We sell novelty office goods, and customers keep asking for a badge holder that lets staff reach a door reader without taking the badge off.
We want a retractable badge holder with a pizza-slice face, worn on clothing and used indoors all day.

1. It carries one ISO/IEC 7810 ID-1 card (85.6 x 54 x 0.76 mm) in landscape, with its printed face uncovered except at the edges. The card must not fall out, yet must come out by hand.
2. The card reaches at least 500 mm from the wearer and returns by itself. The hand pull at full reach is 2 N at most.
3. People add a key or a fob. With 50 g in or on the holder, card included, it must stay up at rest. With 40 g it must return unaided.
4. It fixes to a pocket edge, collar or belt up to 3 mm thick with one hand, and also stays on thin shirt cloth.
5. A snatch of 20 N on the card holder must break nothing.
6. The card holder comes off the rest by hand, without tools. It must also fit the badge straps we stock, which need an opening of at least 14 x 3 mm.
7. The face is a recognisable slice of pizza in colour, within 50 x 60 mm. The mechanism should hardly show from the front.
8. Retracted, it hangs no longer than 170 mm overall and stands no deeper than 25 mm, so that it does not swing or catch.
9. It weighs 35 g at most without the card, so that it does not drag a shirt pocket down.
10. It lasts 25,000 pulls, about five years at 20 a working day.
11. We need 50,000 a year. This is a cheap product and price matters more than refinement.
12. The maker is a moulder of small plastic goods with a press and wire shop. Moulds should open in two halves wherever possible. Assembly is by hand at a bench, with small presses and screwdrivers.

**Design reasoning**

**What the brief comes down to**

1. The holder, its hanger and fittings will weigh about 10 g. With 50 g added, the return force at rest must exceed 60 g, or 0.59 N. With 40 g it must beat 0.49 N after friction. At full reach the hand may feel no more than 2 N. The spring must therefore be strong at rest and rise slowly.

2. The 20 N snatch comes at the end of travel, when everything from the card holder to the clothing is in line.

**Getting 500 mm out of a 170 mm hanger**

3. I choose a cord on a sprung spool. A coiled stretch cord is simpler, but if it stretches to four times its length it needs 125 mm at rest. With a holder 67 mm high that is 192 mm, already over the limit.

4. The cord is 0.7 mm braided nylon with a 600 mm stroke. The drum is 24.6 mm in diameter and the groove 3 mm wide, so four turns lie side by side. Two layers give eight turns, and the stroke needs 600 / (π x 26) = 7.35.

5. The spool's flanges are 28.8 mm across and run about 0.35 mm from the round part of the case wall. The cord is thicker than that gap, so it cannot slip past the flanges there. The groove's middle lies within the length of the 3 mm hub, so the pull does not cock the spool.

**A spring strong at rest and soft at full reach**

6. A spiral strip sits inside the drum, in a room 22.8 mm across and 6.3 mm deep. It is 301 stainless of spring temper, 0.1 x 6 mm and about 1,240 mm long. One turn adds 2π x 193,000 x 0.0005 / 1,240 = 0.49 N mm.

7. At rest the strip is wound 20 turns tighter than its free shape. That gives 9.8 N mm, or 0.73 N on the outer cord layer at 13.35 mm radius. At full stroke it is 27.35 turns: 13.4 N mm, or 1.06 N at 12.65 mm.

8. A 3 mm strip would make the case 3 mm thinner, but gives only 0.37 N at rest. Thickening that strip to 0.126 mm restores the force and raises the stress from 1,340 to about 1,690 MPa. The 25 mm depth limit has room for the wide strip, so I spend it there.

9. Wound solid on the 6.6 mm post, the strip makes about 38 turns. It has 27 at rest and 34.35 at full stroke, so some 3.6 are spare and the cord's knot ends the travel, not the spring.

**A case closed by the screw that holds the clip**

10. Two ABS cups form a case 32 mm across and 12.2 mm thick, with 1.2 mm walls. The rear shell carries the post and the front cover a central boss. One 2 x 8 mm thread-forming screw passes through the clip and the shell into 6.3 mm of that boss. A snap-fitted case would still need a fixing for the clip.

11. The cord leaves through a port in a nose at the bottom. Each half has a notch open to its rim, so neither mould needs a slide there. The bob on the cord is 5.4 mm across and the port 1.5 mm wide, so the bob is the inner stop and keeps the spring wound.

**Holding on to cloth**

12. The clip is hardened spring steel, 0.5 mm thick and 11 mm wide. It folds over at the top, so a downward pull seats it on the pocket edge. Its leaf is formed 4° further closed than it sits and therefore presses on a bead on the shell even when empty, with an estimated 4 N.

13. The clip's foot lies between ribs 11.4 mm apart, which stop it turning when the cord is drawn sideways. The ribs stand 0.2 mm above the foot and the screw head is sunk flush with it, so cloth slides past both.

**The card in an open tray**

14. A closed sleeve would cover the card and need a mould core about 1 mm thick and over 50 mm long, which would flex. I use an open polypropylene tray with a 1 mm high rim round the card and a lip along each long side. Windows behind the lips let the two mould halves form their undersides.

15. The card bows over the end rim to go in. A 20.5 mm gap in that rim lets a thumb lift it out.

16. A soft PVC strap passes through the holder's 18 x 3 mm slot, folds back and closes with a press stud. The hanging load shears the stud; a finger peels it open. A split ring would be strong enough, but needs fingernails at every change. A wire link joins the strap's eyelet to the bob.

**The slice**

17. The face is 3 mm plywood with a colour print, 43 x 52 mm, glued to the cover. In die-cast zinc the same outline would weigh 1,340 mm² x 3 mm x 6.6 g/cm³ = 27 g and take the product to about 50 g.

**Making it at 50,000 a year**

- Rear shell, front cover, card holder: injection moulded in two halves, with 1° of draft on the case's walls and 3° on the holder's frosted ones.
- Spool: acetal, moulded with two slides, because the cord groove is undercut. This is the one mould with side slides.
- Bob: ABS, parted through its axis, with one core pin for the bore.
- Spring: slit strip, hooked and coiled, then stress relieved. Hook radii are 0.6 mm, six thicknesses.
- Clip: pierced and blanked from annealed strip, formed, hardened and tempered, tumbled, nickel plated, then baked against hydrogen embrittlement.
- Link: bent from 1.2 mm hard-drawn stainless wire and tumbled.
- Strap and blank card insert: cut on steel-rule dies. PVC is not laser-cut, because it gives off corrosive fumes.
- Slice: laser-cut from printed sheet, so a new outline needs no tool.
- Bought: cord, screw, eyelet with washer, four-part press stud.

**Putting it together**

1. Knot the cord in the spool, wind it on and set the spool on the shell's post.
2. Thread the bob on the cord and knot the end inside it.
3. Push the spring in from its keeper, one hook in the post's slit and the other round the drum's horn.
4. Lift the bob, give the spool six turns and lay the cord in its notch. The bob now holds the preload. Fit the cover.
5. Lay the clip between its ribs and drive the screw through the hole in its leaf.
6. Set the eyelet and press stud in the strap, then join strap and bob with the link.
7. Glue on the slice. Slide the insert into the holder, thread the strap through the slot and snap it shut.

**Check against the brief**

1. Card: size met; holding it through a knock is to be tested. The pocket is 86.8 x 54.8 mm with 1 mm under the lips, and each lip overlaps the card by at least 1.3 mm. Uncovered face: met, as only the lips lie over it. Lifting the card out by thumb is to be tested.
2. Reach: met, 600 mm. Hand pull: to be tested; 1.06 N from the spring, an estimated 1.4 to 1.7 N with friction.
3. 50 g stays up: met by calculation, 0.73 N against 0.59 N. 40 g returns: not shown; I estimate 0.45 to 0.56 N after friction against 0.49 N. Friction must be measured, and the strip widened if the force falls short; the depth limit has room.
4. Clothing: 3 mm fits, as the leaf opens 3.7 mm at 10°. Grip on thin cloth and fitting with one hand are to be tested.
5. 20 N snatch: to be tested. The strap sees 20 / (8.6 x 0.8) = 2.9 MPa beside its eyelet. The link sees about 10 N x 4.5 mm / 0.17 mm³ = 265 MPa, so its wire must be hard-drawn: annealed 304 yields at about 210. The holder's tab sees about 25 MPa above its slot, where PP yields at roughly 30. The tab, the press stud and the clip on cloth need a pull test.
6. Removal by hand: no tool is needed, but the stud's peel force is to be tested. Strap opening: met, 18 x 3 mm, provided the height is toleranced upward only.
7. Face: met, 43 x 52 mm. A sliver of case up to 1.3 mm wide shows at the left.
8. Length: met, about 152 mm. Depth: met, 20.8 mm over slice and clip.
9. Mass: met, about 27 g: holder 7, spring 6, case 4, slice 2.5, clip 2, spool 2, strap and fittings 2.5, the rest 1.
10. 25,000 pulls: to be tested. This is the main risk: the strip works at 1,340 MPa against the 1,350 MPa I allow, and its coils rub. Strip 1% too thick is already over, so a wider strip with less preload must be worked out before release.
11. Volume: the moulds and dies suit 50,000 a year. Price: not costed; it needs quotes for tools, bought parts and outside work.
12. Moulds and bench work: met, with slides only on the spool and a core pin in the bob. Laser cutting, hardening and plating lie outside the maker's trade and must be bought in.

I accept one trade-off: a thick case in return for the force at rest. The spring, which works only in strip of full spring temper, stays open until its stress is lowered and its life proved.

design.py (build123d, millimetres) builds the pieces and their assembly, and ends with product, the parts list, where each made piece names the folder of its shop programs. Its other words: bodies: what moves as one, the first standing still; joins: how the copies of a body hold; joints: a tree, each at 0 in the pose drawn; flexible: thin and springy; stops: copies that meet at the end of a range; couples: gears, screws, belts and cables; springs: their two ends; cables: drawn only; order: each copy with the way it comes from, and how far; show: about six seconds of the product at work; stands: false if it is held, hung or bolted down; mounted: what a wall, door or bench holds; comes_out: pulls right out; slack: loose by nature, but captive; bends: pressed aside as the other moves; in_place: wound, tied or threaded where it sits; limbs: a latch, tab or flap that bends as part of its piece; carries: the load of its use; yearly: how many are made in a year; spec: the ratings, loads, sizes and flows of such a product.

FILE: design.py
from math import acos, cos, degrees, pi, radians, sin, sqrt

from build123d import *


# Topper: corners (x, y, radius) about the reel's axis, from the tip up the side with the drips
TOPPER_T = 3
SLICE = [(-0.2, -34.8, 1.5), (2.8, -31.8, 5), (5.8, -25.6, 30), (11.4, -15.8, 0.5), (15.2, -19.6, 2.6),
         (18.8, -17.8, 2), (18.6, -14.6, 2), (12.8, -13.2, 0.5), (13.6, -11.2, 0.5), (17, -12.4, 1.5),
         (17, -8.4, 2), (15, -7.2, 0.5), (16.8, -0.6, 30), (18.6, 4.4, 0.5), (22, 5, 3.2), (22, 12.8, 6),
         (15, 16.4, 14), (1.4, 18.2, 70), (-13.2, 16.2, 22), (-21.2, 11.2, 4), (-20.8, 6.6, 3),
         (-17.2, 4.6, 1.5), (-11.6, -11.2, 60), (-3, -31.6, 6)]

# Case: a round box of two cups, drawn out to a nose at the cord's port
CASE_D = 32
CASE_T, WALL, DRAFT, CASE_EDGE = 12.2, 1.2, 1, 1.5
NOSE, NOSE_ANGLE, NOSE_R, PORT, PORT_EDGE = 18.5, 40, 3, 1.5, 0.5
LAP_H, LAP_T, LAP_PLAY, LAP_CLEAR, FIT, ROUND = 0.6, 0.6, 0.1, 4.5, 0.15, 0.3
POST_D, POST_BORE, POST_DRAFT, THRUST_D, THRUST_H, FLOAT = 7, 4.4, 0.5, 9, 0.2, 0.15
ARBOR_D, ARBOR_ARC, BOSS_D, PILOT_D = 6.6, 320, 4.2, 1.6
SCREW_D, SCREW_PITCH, SCREW_L, HEAD_D, HEAD_H, SCREW_HOLE = 2, 0.6, 8, 4, 0.6, 2.2
RIB_W, RIB_H, RIB_END, RIB_PLAY, RAMP_L = 1, 0.7, 8, 0.4, 3

# Spool and cord
FLANGE_D, FLANGE_T, GROOVE, FLARE = 28.8, 0.9, 3, 0.1
DRUM_D, SPOOL_WALL, HUB_L, SPOOL_PLAY, CORD_HOLE = 24.6, 0.9, 3, 0.2, 1
HORN_T, HORN_GAP, HORN_ARC = 0.9, 0.8, 12
CORD_D, KNOT_D, PACK_D, STROKE, KNOT_ENDS = 0.7, 2, 27.4, 600, 40
SPOOL_Z = WALL + THRUST_H + FLOAT  # from the shell's back
SPOOL_W = CASE_T - WALL - FLOAT - SPOOL_Z
SPRING_ROOM = SPOOL_W - HUB_L
GROOVE_Z = FLANGE_T + GROOVE / 2  # within the hub's length, so that the cord does not cock the spool
CORD_PER_DEGREE = pi * (DRUM_D + PACK_D) / 2 / 360
SHELL_H = SPOOL_Z + GROOVE_Z + PORT / 2  # the cord lies wholly in the shell's notch
COVER_H = CASE_T - SHELL_H
BOSS_SEAT = HEAD_H + WALL  # the floor of the hollow post

# Spiral spring, as it sits with the cord in: hooked in the post's slot and round the horn inside the drum
STRIP_T, STRIP_W, HOOK_R, HOOK_L, TAIL_ARC = 0.1, 6, 0.6, 1.5, 40
TURNS, COIL_OFF = 27, 0.8  # the horn pushes the coil off the axis, to the far wall
PRELOAD_TURNS = 20
ARBOR_R, HORN_R = (ARBOR_D - HORN_T) / 2, DRUM_D / 2 - SPOOL_WALL - HORN_GAP - HORN_T / 2  # middles of the two hooked walls
HOOK_PLAY = HOOK_R - (STRIP_T + HORN_T) / 2
TAIL_R, COIL_IN, COIL_OUT = ARBOR_R - HOOK_R, ARBOR_R + HOOK_R, HORN_R - HOOK_R
COIL = [COIL_OFF + COIL_IN + (COIL_OUT - COIL_IN) * (i + 0.5) / (2 * TURNS) for i in range(2 * TURNS)]
SPRING_HEADING = (cos(radians(TAIL_ARC)), sin(radians(TAIL_ARC)))
SPRING_START = (-TAIL_R * SPRING_HEADING[1], TAIL_R * SPRING_HEADING[0])
SPRING_PATH = [(0, -TAIL_ARC, TAIL_R), (0, 180, HOOK_R), *[(0, 180, r) for r in COIL], (0, -180, HOOK_R), (HOOK_L, 0, 0)]

# Clip: its foot lies between the shell's ribs; a dimple sinks the screw's head flush
CLIP_T, CLIP_W, CLIP_R, CLIP_CORNER, DRIVER_HOLE, DIMPLE_D = 0.5, 11, 2.25, 3, 4.5, 4.4
CLIP_RISE, CLIP_BACK, CLIP_LEAN, CLIP_PRELOAD, CLIP_OPENS = 10, 0.6, 12, 4, 10
TIP_ANGLE, TIP_R, TIP_L = 45, 3, 5  # a mouth of 4 mm
LEAN = radians(CLIP_LEAN)
LEAF_L = (CLIP_BACK + CLIP_R * (1 + cos(LEAN)) - TIP_R * (1 - cos(LEAN)) - RIB_H) / sin(LEAN)
GRIP_AT = CLIP_RISE - (CLIP_R + TIP_R) * sin(LEAN) - LEAF_L * cos(LEAN)  # where the leaf presses on the shell's bead
DRIVER_AT = (CLIP_RISE - CLIP_R * sin(LEAN)) / cos(LEAN)  # along the leaf, over the screw
CLIP_FOOT = 4.5  # below the screw: short, so that the leaf, bent further than it sits, passes its end
CLIP_PATH = [(CLIP_FOOT + CLIP_RISE, -90, CLIP_R), (CLIP_BACK, -90 - CLIP_LEAN, CLIP_R), (LEAF_L, TIP_ANGLE, TIP_R), (TIP_L, 0, 0)]

# Bob and link
BOB_D, BOB_WAIST, BOB_END, BOB_BEADS = 5.4, 4.6, 4.2, (0, 3.2, 6.4, 11.6)
BOB_BORE, BOB_ROOF, CROSS_HOLE, CROSS_AT = 2.5, 1.5, 1.6, 9
WIRE_D = 1.2
LINK_R, LINK_CORNER, LINK_SIDE, LINK_GAP = 4.5, 1.8, 2.4, 0.2
LINK_END = LINK_R - LINK_CORNER - LINK_GAP / 2
LINK_PATH = [(LINK_END, -90, LINK_CORNER), (LINK_SIDE, -180, LINK_R), (LINK_SIDE, -90, LINK_CORNER), (LINK_END, 0, 0)]

# Strap, from the eyelet's middle; eyelet; press stud
STRAP_W, STRAP_CORNER, STRAP_TOP, SNAP_AT, FOLD_AT, FLAP_L = 13, 1.5, 4.7, 17.2, 32, 25
STRAP_T, EYELET_PUNCH, SNAP_PUNCH = 0.8, 4.4, 3
EYELET_HOLE, EYELET_RIM = 4, 7.5
EYELET_DOME, EYELET_WASHER, EYELET_SHEET, EYELET_ROLL, EYELET_GRIP = 1, 7.5, 0.2, 0.8, STRAP_T
CAP_D, CAP_DISH, CAP_BOSS, CAP_RIVET, CLAWS, CLAW_W, CLAW_L = 9.5, 6.8, 4.6, 2.2, 6, 1.6, 1.6
CAP_H, SNAP_SHEET, SOCKET_D, SOCKET_H, RIVET_D = 1.4, 0.4, 9, 2.6, 2.8
STUD_D, STUD_T, STUD_H, BEAD_D, BARB = 8.5, 0.3, 1.2, 4.4, 0.35  # low enough to pass the holder's slot
LEG_GAP = SOCKET_H + STUD_T
FOLD_R = (LEG_GAP + STRAP_T) / 2
STRAP_PATH = [(STRAP_TOP + FOLD_AT, 180, FOLD_R), (FLAP_L, 0, 0)]

# Card holder, about the middle of its pocket
CARD_W, CARD_H = 85.6, 54  # ISO/IEC 7810 ID-1
POCKET = (86.8, 54.8, 1.5)  # takes an ID-1 card
HOLDER_W, HOLDER_H, HOLDER_R, RIM_EDGE, RIM_GAP = 91.6, 60.6, 4, 0.5, 20.5
LIP_L, LIP_APART, LIP_W, LIP_R = 48.5, 50.5, 4.8, 3
EAR_H, EAR_TOP, EAR_ROOT, EAR_R = 6.4, 30, 74, 15
SLOT_W, SLOT_H, SLOT_Y, HOLE_W, HOLES_APART = 18, 3, 32.2, 3.6, 29  # badge strap slot, 14 x 3 at least
CARD_T, BACK_T, UNDER_LIP, LIP_T, EAR_T, THUMB, WINDOW_PLAY = 0.5, 1.2, 1, 1, 1.6, 12, 0.5
FROST_DRAFT = 3  # on the frosted walls and where steel shuts on steel
RIM_H = BACK_T + UNDER_LIP

# The hanging chain: drops below the reel's axis, depths behind the cover's face
LINK_DROP = NOSE + CROSS_AT + (CROSS_HOLE - WIRE_D) / 2
LINK_IN_EYELET = (EYELET_HOLE - WIRE_D - FIT) / 2
EYELET_DROP = LINK_DROP + LINK_CORNER + LINK_SIDE + LINK_R + LINK_IN_EYELET
HOLDER_DROP = EYELET_DROP + FOLD_AT + sqrt(LEG_GAP**2 - EAR_T**2) / 2 + SLOT_H / 2 + SLOT_Y
REEL_Z = HOLDER_DROP + HOLDER_H / 2
SPOOL_Y = CASE_T - SPOOL_Z
SPRING_Y = SPOOL_Y - HUB_L - SPRING_ROOM / 2
CORD_Y = SPOOL_Y - GROOVE_Z
STRAP_Y = CORD_Y - STRAP_T / 2
HOLDER_Y = CORD_Y + FOLD_R + EAR_T / 2
CARD_DROP = 0.1  # the insert's square corners rest in the pocket's round ones

ON_Z = (Align.CENTER, Align.CENTER, Align.MIN)
UNDER_Z = (Align.CENTER, Align.CENTER, Align.MAX)


def centre_line(start, heading, path):
    """A strip's or wire's line in XY from rows of (straight, angle to the left, radius)."""
    with BuildLine() as line:
        for straight, angle, radius in path:
            if straight:
                start = Line(start, Vector(start) + Vector(heading) * straight) @ 1
            if angle:
                bend = JernArc(start, heading, radius, angle)
                start, heading = bend @ 1, bend % 1
    return line.wire()


def across(line):
    """The plane of the section at a line's start; its x is the piece's z."""
    return Plane(line @ 0, x_dir=(0, 0, 1), z_dir=line % 0)


def case_outline(inset=0):
    r, nose, a = CASE_D / 2 - inset, NOSE - inset, radians(NOSE_ANGLE)
    flat = (r - nose * cos(a)) / sin(a)
    with BuildSketch() as outline:
        with BuildLine():
            flanks = FilletPolyline((-r * sin(a), -r * cos(a)), (-flat, -nose), (flat, -nose), (r * sin(a), -r * cos(a)), radius=NOSE_R - inset)
            ThreePointArc(flanks @ 1, (0, r), flanks @ 0)
        make_face()
    return outline.sketch


def port_notch(rim, depth, width=PORT):
    """The cord's way through the nose, open to the rim."""
    with BuildPart() as notch:
        with BuildSketch(Plane.XZ.offset(NOSE)):
            with Locations((0, rim - depth + PORT / 2)):
                SlotCenterPoint((0, PORT / 2), (0, 0), width)
        extrude(amount=2 * WALL, both=True)
    return notch.part


def cup(height, notch_depth):
    """One half of the case, open upward."""
    with BuildPart() as half:
        with BuildSketch(Plane.XY.offset(height)):
            add(case_outline())
        extrude(amount=-height, taper=DRAFT)
        fillet(half.edges().group_by(Axis.Z)[0], CASE_EDGE)
        with BuildSketch(Plane.XY.offset(height)):
            add(case_outline(WALL))
        extrude(amount=WALL - height, taper=DRAFT, mode=Mode.SUBTRACT)
        fillet(half.edges().filter_by_position(Axis.Z, WALL - 0.01, WALL + 0.01), CASE_EDGE - WALL)
        add(port_notch(height, notch_depth), mode=Mode.SUBTRACT)
        fillet([e for e in half.edges(Select.NEW) if e.center().Z < height - FIT], PORT_EDGE)  # the cord runs over these edges
    return half.part


def lap(play=0):
    """Plan of the lap that locates the halves; it stops short of the port, which keeps the full wall."""
    with BuildSketch() as plan:
        add(case_outline(WALL - LAP_T - play))
        with Locations((0, -NOSE)):
            Circle(LAP_CLEAR - play, mode=Mode.SUBTRACT)
    return plan.sketch


def clip_seat():
    """A ramp leads the cloth up to the bead, where the leaf pinches it, and three ribs carry it on over the clip's foot."""
    bead, gap = GRIP_AT - RIB_W / 2, CLIP_W + RIB_PLAY
    with BuildPart() as seat:
        with BuildSketch(Plane.YZ) as side:
            Polygon((bead - RAMP_L, 0), (bead, -RIB_H), (RIB_END, -RIB_H), (RIB_END + RIB_H, 0), align=None)
            fillet(side.vertices().group_by(Axis.Y)[0], RIB_W)
        extrude(amount=gap / 2 + RIB_W, both=True)
        with BuildSketch():
            add(case_outline(CASE_EDGE + FIT))
            with Locations((0, bead + RIB_W)):
                RectangleRounded(gap, CASE_D, CLIP_CORNER, align=(Align.CENTER, Align.MIN), mode=Mode.SUBTRACT)
            with Locations((0, bead)):  # the middle rib ends at the foot's edge
                Rectangle(RIB_W, -bead - CLIP_FOOT - RIB_PLAY, align=(Align.CENTER, Align.MIN))
        extrude(amount=-2 * RIB_H, mode=Mode.INTERSECT)
        fillet(seat.faces().sort_by(Axis.Z)[0].edges().filter_by_position(Axis.Y, GRIP_AT, RIB_END - RIB_W), ROUND)
    return seat.part


def make_topper():
    with BuildPart() as topper:
        with BuildSketch():
            with BuildLine():
                FilletPolyline([(x, y) for x, y, r in SLICE], radius=[r for x, y, r in SLICE], close=True)
            make_face()
        extrude(amount=TOPPER_T)
    return topper.part


def make_rear_shell():
    journal = SPOOL_Z + HUB_L
    with BuildPart() as shell:
        add(cup(SHELL_H, PORT))
        with BuildSketch(Plane.XY.offset(SHELL_H)):  # lip
            add(lap())
            add(case_outline(WALL), mode=Mode.SUBTRACT)
        extrude(amount=LAP_H)
        Cylinder(THRUST_D / 2, WALL + THRUST_H, align=ON_Z)
        with BuildSketch(Plane.XY.offset(WALL + THRUST_H)):  # post, on which the spool's hub runs
            Circle(POST_D / 2)
        extrude(amount=HUB_L + FLOAT, taper=POST_DRAFT)
        fillet(shell.faces(Select.LAST).filter_by(GeomType.CONE).edges().filter_by(GeomType.CIRCLE), FLOAT)
        with BuildSketch(Plane.XY.offset(journal)):  # its bore takes the cover's boss
            Circle(POST_BORE / 2)
        extrude(amount=BOSS_SEAT - journal, taper=POST_DRAFT, mode=Mode.SUBTRACT)
        with BuildSketch(Plane.XY.offset(journal)):  # its upper part is slit for the spring's inner hook
            with BuildLine() as wall:
                CenterArc((0, 0), ARBOR_R, 90 - degrees(HOOK_PLAY / ARBOR_R), ARBOR_ARC)
            SlotArc(wall.wire(), HORN_T)
        extrude(amount=SPRING_ROOM, taper=POST_DRAFT)
        fillet(shell.edges().group_by(Axis.Z)[-1], ROUND)  # lead-in for the hook
        add(clip_seat())
        Cone(DIMPLE_D / 2 + FIT + HEAD_H, DIMPLE_D / 2 + FIT, HEAD_H, align=ON_Z, mode=Mode.SUBTRACT)  # takes the clip's dimple
        Cylinder(SCREW_HOLE / 2, BOSS_SEAT, align=ON_Z, mode=Mode.SUBTRACT)
    return shell.part


def make_front_cover():
    boss_l = CASE_T - WALL - BOSS_SEAT
    with BuildPart() as cover:
        add(cup(COVER_H, PORT / 2))
        with BuildSketch(Plane.XY.offset(COVER_H)):  # rebate for the shell's lip
            add(lap(LAP_PLAY))
        extrude(amount=-LAP_H - LAP_PLAY, mode=Mode.SUBTRACT)
        with BuildSketch(Plane.XY.offset(WALL)):  # screw boss; it also shuts the spring's hook in the post
            Circle(BOSS_D / 2)
        extrude(amount=boss_l, taper=POST_DRAFT)
        fillet(cover.faces(Select.LAST).filter_by(GeomType.CONE).edges().filter_by(GeomType.CIRCLE), ROUND)
        with BuildSketch(Plane.XY.offset(WALL + boss_l)):
            Circle(PILOT_D / 2)
        extrude(amount=-boss_l, taper=POST_DRAFT, mode=Mode.SUBTRACT)
    return cover.part


def make_spool():
    bore, drum, rim, front = (POST_D + SPOOL_PLAY) / 2, DRUM_D / 2, FLANGE_D / 2, 2 * GROOVE_Z
    hub, room, web, draft = bore + SPOOL_WALL, drum - SPOOL_WALL, HUB_L - SPOOL_WALL, FLARE / 2
    with BuildPart() as spool:
        with BuildSketch(Plane.XZ) as section:
            Polygon((bore, 0), (hub, 0), (hub + draft, web), (room - draft, web), (room, 0),
                    (rim, 0), (rim, FLANGE_T - FLARE), (drum, FLANGE_T), (drum, front - FLANGE_T), (rim, front - FLANGE_T + FLARE), (rim, front),
                    (drum, front), (drum - draft, SPOOL_W), (room, SPOOL_W), (room - draft, HUB_L), (bore, HUB_L), align=None)
            fillet(section.vertices().filter_by_position(Axis.X, hub, drum - draft / 2).filter_by_position(Axis.Y, web, SPOOL_W), ROUND)
            fillet(section.vertices().group_by(Axis.X)[0] + section.vertices().group_by(Axis.X)[-1], ROUND / 2)
        revolve(axis=Axis.Z)
        with BuildPart() as horn:  # takes the spring's outer hook; the drum stays shut over it
            with BuildSketch(Plane.XY.offset(HUB_L)):
                SlotArc(centre_line((-HOOK_PLAY, HORN_R), (1, 0), [(0, -HORN_ARC, HORN_R), (0, 90, HORN_T), (HORN_T / 2, 0, 0)]), HORN_T)
            extrude(amount=SPRING_ROOM - ROUND, taper=POST_DRAFT)
            fillet(horn.edges().group_by(Axis.Z)[-1], ROUND)
        with BuildSketch():  # the cord's way under the rear flange, to its knot in the hollow behind the web
            with Locations((drum, 0)):
                Rectangle(4 * SPOOL_WALL, CORD_HOLE)
            Circle(drum, mode=Mode.INTERSECT)
        extrude(amount=web, mode=Mode.SUBTRACT)
    return spool.part


def make_spiral_spring():
    line = centre_line(SPRING_START, SPRING_HEADING, SPRING_PATH)
    with BuildPart() as spring:
        with BuildSketch(across(line)):
            Rectangle(STRIP_W, STRIP_T)
        sweep(path=line)
    return spring.part


def make_cord():
    """The two layers of turns on the spool as one ring, and the knot inside the drum"""
    knot = DRUM_D / 2 - SPOOL_WALL - KNOT_D / 2
    with BuildPart() as cord:
        with BuildSketch(Plane.XZ):
            with Locations(((DRUM_D + PACK_D) / 4, GROOVE_Z)):
                RectangleRounded((PACK_D - DRUM_D) / 2, 4 * CORD_D, CORD_D / 2)
        revolve(axis=Axis.Z)
        with BuildSketch(Plane.YZ.offset(knot)):
            with Locations((0, FLANGE_T + CORD_D)):
                Circle(CORD_D / 2)
        extrude(amount=KNOT_D / 2 + SPOOL_WALL + CORD_D)
        with Locations((knot, 0, HUB_L - SPOOL_WALL - KNOT_D / 2)):
            Sphere(KNOT_D / 2)
    return cord.part


def make_knot():
    with BuildPart() as knot:
        Sphere(KNOT_D / 2)
    return knot.part


def make_clip():
    """x runs up the foot from the screw, y points at the shell, z across."""
    line = centre_line((-CLIP_FOOT, -CLIP_T / 2), (1, 0), CLIP_PATH)
    leaf = line.order_edges()[4]
    with BuildPart() as clip:
        with BuildSketch(across(line)):
            Rectangle(CLIP_W, CLIP_T)
        sweep(path=line)
        ends = clip.faces().sort_by(SortBy.AREA)[:2]
        fillet(ends.edges().sort_by(SortBy.LENGTH)[:4], CLIP_CORNER)
        with Locations(Rot(-90, 0, 0)):  # dimple
            Cone(DIMPLE_D / 2 + HEAD_H, DIMPLE_D / 2, HEAD_H, align=ON_Z)
            with Locations((0, 0, -CLIP_T)):
                Cone(DIMPLE_D / 2 + HEAD_H, DIMPLE_D / 2, HEAD_H, align=ON_Z, mode=Mode.SUBTRACT)
            Cylinder(SCREW_HOLE / 2, HEAD_H, align=ON_Z, mode=Mode.SUBTRACT)
        with Locations(leaf @ (DRIVER_AT / LEAF_L)):
            Cylinder(DRIVER_HOLE / 2, 2 * CLIP_T, rotation=(90, -CLIP_LEAN, 0), mode=Mode.SUBTRACT)
    return clip.part


def make_screw():
    with BuildPart() as screw:
        Cylinder(HEAD_D / 2, HEAD_H, align=ON_Z)
        fillet(screw.edges().group_by(Axis.Z)[-1], HEAD_H / 2)
        Cylinder(SCREW_D / 2, SCREW_L, align=UNDER_Z)
        chamfer(screw.edges().group_by(Axis.Z)[0], SCREW_PITCH)
        with Locations((0, 0, HEAD_H)), PolarLocations(0, 2, angular_range=180):  # cross recess
            Box(SCREW_D * 0.8, SCREW_D / 4, SCREW_D / 2, align=UNDER_Z, mode=Mode.SUBTRACT)
    return screw.part


def bob_bore():
    """Half the section of the stepped bore: the knot lodges under its roof."""
    with BuildSketch(Plane.XZ) as bore:
        Polygon((0, 0), (0, -BOB_BEADS[-1]), (BOB_BORE / 2 + FIT, -BOB_BEADS[-1]), (BOB_BORE / 2 - FIT, -BOB_ROOF),
                (CORD_HOLE / 2, -BOB_ROOF), (CORD_HOLE / 2, 0), align=None)
    return bore.sketch


def make_bob():
    waists = [(d / 2, -z) for d, z in zip((BOB_END, BOB_WAIST, BOB_WAIST, BOB_END), BOB_BEADS)]
    with BuildPart() as bob:
        with BuildSketch(Plane.XZ):
            with BuildLine():
                for a, b in zip(waists, waists[1:]):
                    ThreePointArc(a, (BOB_D / 2, (a[1] + b[1]) / 2), b)
                Polyline(waists[-1], (0, -BOB_BEADS[-1]), (0, 0), waists[0])
            make_face()
        revolve(axis=Axis.Z)
        revolve(bob_bore(), Axis.Z, mode=Mode.SUBTRACT)
        with Locations((0, 0, -CROSS_AT)):
            Cylinder(CROSS_HOLE / 2, 2 * BOB_D, rotation=(90, 0, 0), mode=Mode.SUBTRACT)
    return bob.part


def make_link():
    line = centre_line((LINK_GAP / 2, 0), (1, 0), LINK_PATH)
    with BuildPart() as link:
        with BuildSketch(across(line)):
            Circle(WIRE_D / 2)
        sweep(path=line)
    return link.part


def make_strap():
    """x runs down the front leg from the eyelet, y backward from its face, z across."""
    line = centre_line((-STRAP_TOP, STRAP_T / 2), (1, 0), STRAP_PATH)
    with BuildPart() as strap:
        with BuildSketch(across(line)):
            Rectangle(STRAP_W, STRAP_T)
        sweep(path=line)
        fillet(strap.edges().filter_by(Axis.Y).filter_by_position(Axis.X, -STRAP_TOP - 1, SNAP_AT), STRAP_CORNER)
        with BuildSketch(Plane.XZ):
            Circle(EYELET_PUNCH / 2)
            with Locations((SNAP_AT, 0)):
                Circle(SNAP_PUNCH / 2)
        extrude(amount=-3 * FOLD_R, mode=Mode.SUBTRACT)
    return strap.part

def make_eyelet_eyelet():
    wide = (EYELET_RIM - EYELET_HOLE) / 4  # half the flange's width
    back = -EYELET_GRIP - EYELET_SHEET  # the washer's rear face
    with BuildPart() as eyelet:
        with BuildSketch(Plane.XZ):
            with Locations((EYELET_HOLE / 2 + wide, 0)):  # the flange is a hollow dome
                Ellipse(wide, EYELET_DOME)
                Ellipse(wide - EYELET_SHEET, EYELET_DOME - EYELET_SHEET, mode=Mode.SUBTRACT)
                Rectangle(2 * EYELET_RIM, EYELET_RIM, align=(Align.CENTER, Align.MAX), mode=Mode.SUBTRACT)
        revolve(axis=Axis.Z)
        with BuildSketch(Plane.XZ):
            with Locations((EYELET_HOLE / 2 + EYELET_ROLL / 2, back)):  # the tube's end, rolled over the washer
                Circle(EYELET_ROLL / 2)
                Circle(EYELET_ROLL / 2 - EYELET_SHEET * 0.8, mode=Mode.SUBTRACT)
                Rectangle(2 * EYELET_RIM, EYELET_RIM, align=(Align.CENTER, Align.MIN), mode=Mode.SUBTRACT)
            with Locations((EYELET_HOLE / 2, back)):
                Rectangle(EYELET_SHEET, -back, align=(Align.MIN, Align.MIN))
        revolve(axis=Axis.Z)
    return eyelet.part


def make_eyelet_washer():
    with BuildPart() as washer:
        with Locations((0, 0, -EYELET_GRIP - EYELET_SHEET / 2)):
            Cylinder(EYELET_WASHER / 2, EYELET_SHEET)
            Cylinder(EYELET_HOLE / 2 + EYELET_SHEET + 0.05, EYELET_SHEET, mode=Mode.SUBTRACT)
    return washer.part


def make_snap_cap():
    """An open cap of sheet, drawn solid: rolled rim, a ring of claws, and the rivet's head in a boss"""
    with BuildPart() as cap:
        Cylinder(CAP_D / 2, CAP_H, align=ON_Z)
        with Locations((0, 0, SNAP_SHEET)):
            Cylinder(CAP_DISH / 2, CAP_H, align=ON_Z, mode=Mode.SUBTRACT)
        fillet(cap.edges().group_by(Axis.Z)[-1], (CAP_D - CAP_DISH) / 5)
        with BuildSketch():
            Circle(CAP_BOSS / 2)
            with PolarLocations(CAP_BOSS / 2, CLAWS, start_angle=30):
                RectangleRounded(CLAW_L, CLAW_W, SNAP_SHEET)
            Circle(CAP_RIVET / 2 + SNAP_SHEET, mode=Mode.SUBTRACT)
        extrude(amount=CAP_H - SNAP_SHEET / 2)
        with Locations((0, 0, SNAP_SHEET)):
            Sphere(CAP_RIVET / 2, arc_size1=0, align=ON_Z)
        Cylinder(RIVET_D / 2, STRAP_T + SNAP_SHEET, align=UNDER_Z)
        with Locations((0, 0, -STRAP_T - SNAP_SHEET)):  # riveted over inside the socket
            Cylinder(RIVET_D / 2 + BARB, SNAP_SHEET, align=UNDER_Z)
    return cap.part


def make_snap_socket():
    with BuildPart() as socket:
        with Locations((0, 0, -STRAP_T)):
            Cylinder(SOCKET_D / 2, SOCKET_H / 2, align=UNDER_Z)
            fillet(socket.edges(), SNAP_SHEET)
            Cylinder(BEAD_D / 2 + 0.9, SOCKET_H, align=UNDER_Z)
            Cylinder(RIVET_D / 2, SOCKET_H, align=UNDER_Z, mode=Mode.SUBTRACT)
        with Locations((0, 0, -STRAP_T - SNAP_SHEET)):
            Cylinder(BEAD_D / 2 + 0.05, SOCKET_H, align=UNDER_Z, mode=Mode.SUBTRACT)
        with Locations((0, 0, -STRAP_T - SOCKET_H + BARB)):  # spring ring, which shuts behind the stud's bead
            Torus(BEAD_D / 2, BARB - 0.02)
    return socket.part


def make_snap_stud():
    with BuildPart() as stud:
        with Locations((0, 0, -STRAP_T - SOCKET_H + STUD_H)):
            Cylinder(BEAD_D / 2, STUD_H - 2 * BARB, align=UNDER_Z)
            fillet(stud.edges(), BARB - FIT)
        with Locations((0, 0, -STRAP_T - SOCKET_H)):
            Cylinder(BEAD_D / 2 - BARB, STUD_H, align=ON_Z)
            Cylinder(STUD_D / 2, STUD_T, align=UNDER_Z)
        Hole(RIVET_D / 2)
    return stud.part


def make_snap_post():
    with BuildPart() as post:
        with Locations((0, 0, -2 * STRAP_T - LEG_GAP)):
            Cylinder(STUD_D / 2, STUD_T, align=UNDER_Z)
            fillet(post.edges().group_by(Axis.Z)[0], STUD_T / 2)
            Cylinder(RIVET_D / 2, STRAP_T + STUD_T + STUD_H, align=ON_Z)
        with Locations((0, 0, -STRAP_T - SOCKET_H + STUD_H)):  # riveted over on the stud's head
            Cylinder(RIVET_D / 2 + BARB, SNAP_SHEET / 2, align=ON_Z)
        Hole(RIVET_D / 2 - SNAP_SHEET)
    return post.part


def lip_windows():
    """The room under both lips, open through the back"""
    inner, outer = LIP_APART / 2 - WINDOW_PLAY, POCKET[1] / 2 + FIT
    with BuildPart() as windows:
        with BuildSketch(Plane.XY.offset(RIM_H)):
            with GridLocations(0, outer + inner, 1, 2):
                Rectangle(LIP_L + 2 * WINDOW_PLAY, outer - inner)
            with GridLocations(0, POCKET[1], 1, 2):  # the rim is cored out where it carries a lip
                Rectangle(LIP_L - 2 * LIP_R, 2 * BACK_T)
        extrude(amount=-RIM_H, taper=-FROST_DRAFT)
    return windows.part


def make_card_holder():
    top = HOLDER_H / 2
    with BuildPart() as holder:
        with BuildSketch() as ear:  # hanging tab
            Polygon((-EAR_ROOT / 2, top), (-EAR_ROOT / 2, top - BACK_T), (EAR_ROOT / 2, top - BACK_T), (EAR_ROOT / 2, top),
                    (EAR_TOP / 2, top + EAR_H), (-EAR_TOP / 2, top + EAR_H), align=None)
            fillet(ear.vertices().group_by(Axis.Y)[-1], EAR_R)
        extrude(amount=EAR_T, taper=FROST_DRAFT)
        with BuildSketch():
            with Locations((0, SLOT_Y)):
                SlotOverall(SLOT_W, SLOT_H)
                with GridLocations(HOLES_APART, 0, 2, 1):
                    SlotOverall(HOLE_W, SLOT_H)
        extrude(amount=EAR_T, taper=-FROST_DRAFT, mode=Mode.SUBTRACT)
        fillet(holder.edges().group_by(Axis.Z)[-1], ROUND)
        with BuildSketch():  # tray
            RectangleRounded(HOLDER_W, HOLDER_H, HOLDER_R)
        extrude(amount=RIM_H, taper=FROST_DRAFT)
        with BuildSketch(Plane.XY.offset(BACK_T)):
            RectangleRounded(*POCKET)
        extrude(amount=UNDER_LIP, taper=-FROST_DRAFT, mode=Mode.SUBTRACT)
        fillet(holder.edges().group_by(Axis.Z)[-1], RIM_EDGE)
        with BuildSketch(Plane.XY.offset(BACK_T)) as lips:
            with GridLocations(0, LIP_APART + LIP_W, 1, 2):
                Rectangle(LIP_L, LIP_W)
            fillet(lips.vertices().filter_by_position(Axis.Y, -POCKET[1] / 2, POCKET[1] / 2), LIP_R)
        extrude(amount=UNDER_LIP + LIP_T, taper=FROST_DRAFT)
        fillet(holder.edges().group_by(Axis.Z)[-1], RIM_EDGE)
        add(lip_windows(), mode=Mode.SUBTRACT)
        with BuildSketch():  # gap in the rim
            with Locations((HOLDER_W / 2, 0)):
                RectangleRounded(2 * THUMB, RIM_GAP, THUMB * 2 / 3)
        extrude(amount=RIM_H, taper=-FROST_DRAFT, mode=Mode.SUBTRACT)
    return holder.part


def make_insert():
    with BuildPart() as insert:
        Box(CARD_W, CARD_H, CARD_T, align=ON_Z)
    return insert.part


def facing(depth, drop=0):
    """A place on the middle line, with the piece's z toward the viewer."""
    return Pos(0, depth, REEL_Z - drop) * Rot(90, 0, 0)


if __name__ == "__main__":
    eyelet_place, snap_place = facing(STRAP_Y, EYELET_DROP), facing(STRAP_Y, EYELET_DROP + SNAP_AT)
    assembly = Compound(children=[
        facing(0) * Rot(0, 180, 0) * make_front_cover(),  # Front cover-1
        facing(CASE_T) * make_rear_shell(),  # Rear shell-1
        facing(0) * make_topper(),  # Topper-1
        facing(SPOOL_Y) * make_spool(),  # Spool-1
        facing(SPOOL_Y) * make_cord(),  # Cord-1
        facing(SPRING_Y) * make_spiral_spring(),  # Spiral spring-1
        Pos(0, CASE_T, REEL_Z) * Rot(0, -90, 0) * Rot(180, 0, 0) * make_clip(),  # Clip-1
        facing(CASE_T + CLIP_T - HEAD_H) * Rot(180, 0, 0) * make_screw(),  # Screw-1
        Pos(0, CORD_Y, REEL_Z - NOSE) * make_bob(),  # Bob-1
        Pos(0, CORD_Y, REEL_Z - NOSE - BOB_ROOF - sqrt(KNOT_D**2 - CORD_HOLE**2) / 2) * make_knot(),  # Cord knot-1
        facing(CORD_Y, LINK_DROP) * Rot(0, 90, 0) * make_link(),  # Link-1
        Pos(0, STRAP_Y, REEL_Z - EYELET_DROP) * Rot(0, 90, 0) * make_strap(),  # Strap-1
        eyelet_place * make_eyelet_eyelet(),  # Eyelet-1
        eyelet_place * make_eyelet_washer(),  # Eyelet washer-1
        snap_place * make_snap_cap(),  # Snap cap-1
        snap_place * make_snap_socket(),  # Snap socket-1
        snap_place * make_snap_stud(),  # Snap stud-1
        snap_place * make_snap_post(),  # Snap post-1
        facing(HOLDER_Y, HOLDER_DROP) * make_card_holder(),  # Card holder-1
        facing(HOLDER_Y - BACK_T, HOLDER_DROP + CARD_DROP) * make_insert(),  # Insert-1
    ])

EYELET = {"bought": "eyelet with washer 4 mm, rim 7.5, brass", "material": "brass", "finish": "nickel"}
SNAP = {"bought": "press stud 9.5 mm, four parts, open cap, brass, for 0.8 mm sheet", "material": "brass", "finish": "nickel"}
FRONT, BACK, DOWN = [0, -1, 0], [0, 1, 0], [0, 0, -1]
LEAVES = acos(PACK_D / 2 / NOSE)  # where the cord leaves the spool, from the port
product = {
    "name": "Pizza-slice badge reel with card holder",
    "yearly": 50000,
    "pieces": {
        "Topper": {"folder": "topper", "material": "plywood", "finish": "#e6d614 paint"},  # UV printed on its face only, bare where it is glued
        "Front cover": {"folder": "front_cover", "material": "ABS", "finish": "black plastic"},
        "Rear shell": {"folder": "rear_shell", "material": "ABS", "finish": "black plastic"},
        "Spool": {"folder": "spool", "material": "acetal (POM)", "finish": "white plastic"},
        "Spiral spring": {"folder": "spiral_spring", "material": "stainless spring steel 301", "finish": "stainless steel", "flexible": True},  # spring temper, 570 HV
        "Clip": {"folder": "clip", "material": "spring steel", "finish": "nickel"},
        "Bob": {"folder": "bob", "material": "ABS", "finish": "black plastic"},
        "Link": {"folder": "link", "material": "stainless steel 304", "finish": "stainless steel"},
        "Strap": {"folder": "strap", "material": "PVC", "finish": "clear", "flexible": True},  # soft, plasticised PVC, flat until it is folded by hand
        "Card holder": {"folder": "card_holder", "material": "PP", "finish": "frosted clear"},
        "Insert": {"folder": "insert", "material": "card", "finish": "white", "flexible": True},
        "Cord": {"bought": f"braided nylon cord {CORD_D} x {STROKE + KNOT_ENDS}", "material": "nylon cord", "finish": "black", "grams": 0.3},
        "Cord knot": {"bought": "stopper knot in the end of the nylon cord", "material": "nylon cord", "finish": "black", "grams": 0.01},  # the cord's own end, not bought apart
        "Screw": {"bought": f"wafer-head thread-forming screw {SCREW_D} x {SCREW_L}, head {HEAD_D} x {HEAD_H}, cross recess", "material": "steel", "finish": "zinc steel", "grams": 0.2,
                  "threads": [{"male": True, "d": SCREW_D, "pitch": -SCREW_PITCH, "from": [0, 0, 0], "to": [0, 0, -SCREW_L]}]},
        "Eyelet": {**EYELET, "grams": 0.16},
        "Eyelet washer": {**EYELET, "grams": 0.05},
        "Snap cap": {**SNAP, "grams": 0.35},
        "Snap socket": {**SNAP, "grams": 0.4},
        "Snap stud": {**SNAP, "grams": 0.18},
        "Snap post": {**SNAP, "grams": 0.18},
    },
    "bodies": {
        "case": ["Rear shell-1", "Front cover-1", "Topper-1", "Clip-1", "Screw-1"],
        "spool": ["Spool-1", "Cord-1"],
        "bob": ["Bob-1", "Cord knot-1", "Link-1"],
        "strap": ["Strap-1", "Eyelet-1", "Eyelet washer-1", "Snap cap-1", "Snap socket-1", "Snap stud-1", "Snap post-1"],
        "holder": ["Card holder-1"],
        "card": ["Insert-1"],
    },
    "joins": [
        ["Topper-1", "Front cover-1", "glue"],
        ["Cord-1", "Spool-1", "linked"],
        ["Link-1", "Bob-1", "linked"],
        ["Eyelet-1", "Strap-1", "crimp"],  # rolled over its washer, with the strap between
        ["Snap cap-1", "Snap socket-1", "stake"],
        ["Snap post-1", "Snap stud-1", "stake"],
        ["Snap stud-1", "Snap socket-1", "snap"],
    ],
    "joints": [
        {"name": "wind", "type": "hinge", "on": "case", "moves": "spool", "at": [0, CORD_Y, REEL_Z], "axis": FRONT, "range": [0, STROKE / CORD_PER_DEGREE]},  # ends where the groove is empty and the spool's knot takes the pull
        {"name": "pull", "type": "cord", "on": "case", "moves": "bob", "at": [0, CORD_Y, REEL_Z - NOSE + WALL], "axis": DOWN, "range": [0, STROKE]},  # the cord can be drawn any way, and the bob spins on it
        {"name": "sway", "type": "hinge", "on": "bob", "moves": "strap", "at": [0, CORD_Y, REEL_Z - EYELET_DROP + LINK_IN_EYELET], "axis": FRONT, "slack": True},  # the eyelet rocks every way on the link, and the link in the bob
        {"name": "swing", "type": "ball", "on": "strap", "moves": "holder", "at": [0, CORD_Y + FOLD_R, REEL_Z - EYELET_DROP - FOLD_AT], "axis": [1, 0, 0], "slack": True},  # the tab hangs loose in the strap's loop
        {"name": "card", "type": "slide", "on": "holder", "moves": "card", "at": [0, HOLDER_Y - BACK_T, REEL_Z - HOLDER_DROP], "axis": [1, 0, 0], "range": [0, HOLDER_W], "comes_out": True},  # a thumb first bends its edge up over the rim
    ],
    "limbs": [
        {"name": "clip", "of": "Clip-1", "box": [[-CASE_D, -CASE_T, -CLIP_W], [CLIP_RISE - 1, -(CLIP_T + RIB_H) / 2, CLIP_W]],
         "at": [0, CASE_T + 2 * CLIP_R + CLIP_BACK, REEL_Z + CLIP_RISE], "axis": [1, 0, 0], "range": [0, CLIP_OPENS]},  # opens 3.7 mm; leaf and fold bend together
        {"name": "unsnap", "of": "Strap-1", "box": [[0, FOLD_R, -STRAP_W], [FOLD_AT, 3 * FOLD_R, STRAP_W]], "with": ["Snap stud-1", "Snap post-1"],
         "at": [0, CORD_Y + 2 * FOLD_R, REEL_Z - EYELET_DROP - FOLD_AT], "axis": [-1, 0, 0], "range": [0, 180]},  # the soft fold unrolls until the strap is straight
    ],
    "couples": [{"follows": "pull", "drive": "wind", "ratio": CORD_PER_DEGREE, "drum": "Spool-1"}],  # the hand draws the cord and so turns the spool, the spring turns it back; mean winding diameter
    "stops": [{"joint": "pull", "at": 0, "between": ["Bob-1", "Rear shell-1"]}, {"joint": "clip", "at": 0, "between": ["clip", "Rear shell-1"]}],
    "springs": [{"copy": "Spiral spring-1", "from": ["case", [SPRING_START[0], SPRING_Y, REEL_Z + SPRING_START[1]]],
                 "to": ["spool", [HOOK_L, SPRING_Y, REEL_Z + HORN_R + HOOK_R]]}],
    "bends": [["Insert-1", "Card holder-1"]],  # the card bows over the end rim on its way in and out
    "cables": [{"d": CORD_D, "finish": "black", "through": [
        ["case", [-PACK_D / 2 * sin(LEAVES), CORD_Y, REEL_Z - PACK_D / 2 * cos(LEAVES)], [cos(LEAVES), 0, -sin(LEAVES)]],  # fast to the spool, which it leaves here
        ["case", [0, CORD_Y, REEL_Z - NOSE + WALL], DOWN],
        ["bob", [0, CORD_Y, REEL_Z - NOSE - BOB_ROOF], DOWN]]}],
    "order": [
        {"put": ["Rear shell-1"]},
        {"group": "wound spool", "steps": [{"put": ["Spool-1"]}, {"put": ["Cord-1"], "in_place": "wound"}]},
        {"put": ["@wound spool"], "from": FRONT, "travel": 12},
        {"put": ["Bob-1"], "from": DOWN, "travel": 15},
        {"put": ["Cord knot-1"], "in_place": "tied"},
        {"put": ["Spiral spring-1"], "from": FRONT, "travel": 12},  # from a keeper; the spool is given six turns with the bob lifted, and the bob, back at the notch, holds the preload
        {"put": ["Front cover-1"], "from": FRONT, "travel": 12},
        {"put": ["Clip-1"], "from": BACK, "travel": 12},
        {"put": ["Screw-1"], "from": BACK, "travel": 15},
        {"group": "strap", "steps": [
            {"put": ["Strap-1"]},
            {"put": ["Eyelet-1", "Eyelet washer-1"], "from": FRONT, "travel": 10},  # each of these three pairs comes from both sides and is set in a press
            {"put": ["Snap cap-1", "Snap socket-1"], "from": FRONT, "travel": 10},
            {"put": ["Snap stud-1", "Snap post-1"], "from": BACK, "travel": 10}]},
        {"put": ["@strap"], "from": DOWN, "travel": 15},
        {"put": ["Link-1"], "in_place": "opened"},
        {"put": ["Topper-1"], "from": FRONT, "travel": 12},
        {"group": "holder", "steps": [{"put": ["Card holder-1"]}, {"put": ["Insert-1"], "path": [[0, -0.4, 0], [95, 0, 0]]}]},  # the insert bends over the rim
        {"put": ["@holder"], "from": DOWN, "travel": 20},  # the strap's free end is threaded through the slot, folded and snapped shut
    ],
    "show": [{"move": {"clip": CLIP_OPENS}, "seconds": 0.5}, {"move": {"clip": 0}, "seconds": 0.5},
             {"move": {"wind": 1440}, "seconds": 2}, {"move": {"sway": 15}, "seconds": 0.7},
             {"move": {"sway": 0}, "seconds": 0.7}, {"move": {"wind": 0}, "seconds": 1.5}],
    "carries": [{"on": ["Card holder-1"], "newtons": 0.6}],  # the preload keeps it at the reel; up to 0.45 N is drawn home against friction
    "spec": {"size": [92, None, 152],
             "work": [{"drive": "wind", "by": "spring", "out": "pull", "travel": STROKE, "newtons": 0.3}],
             "loads": [{"on": "Card holder-1", "newtons": 20, "way": DOWN}]},
    "stands": False,
    "mounted": ["Clip-1"],  # pushed over a pocket's edge
}
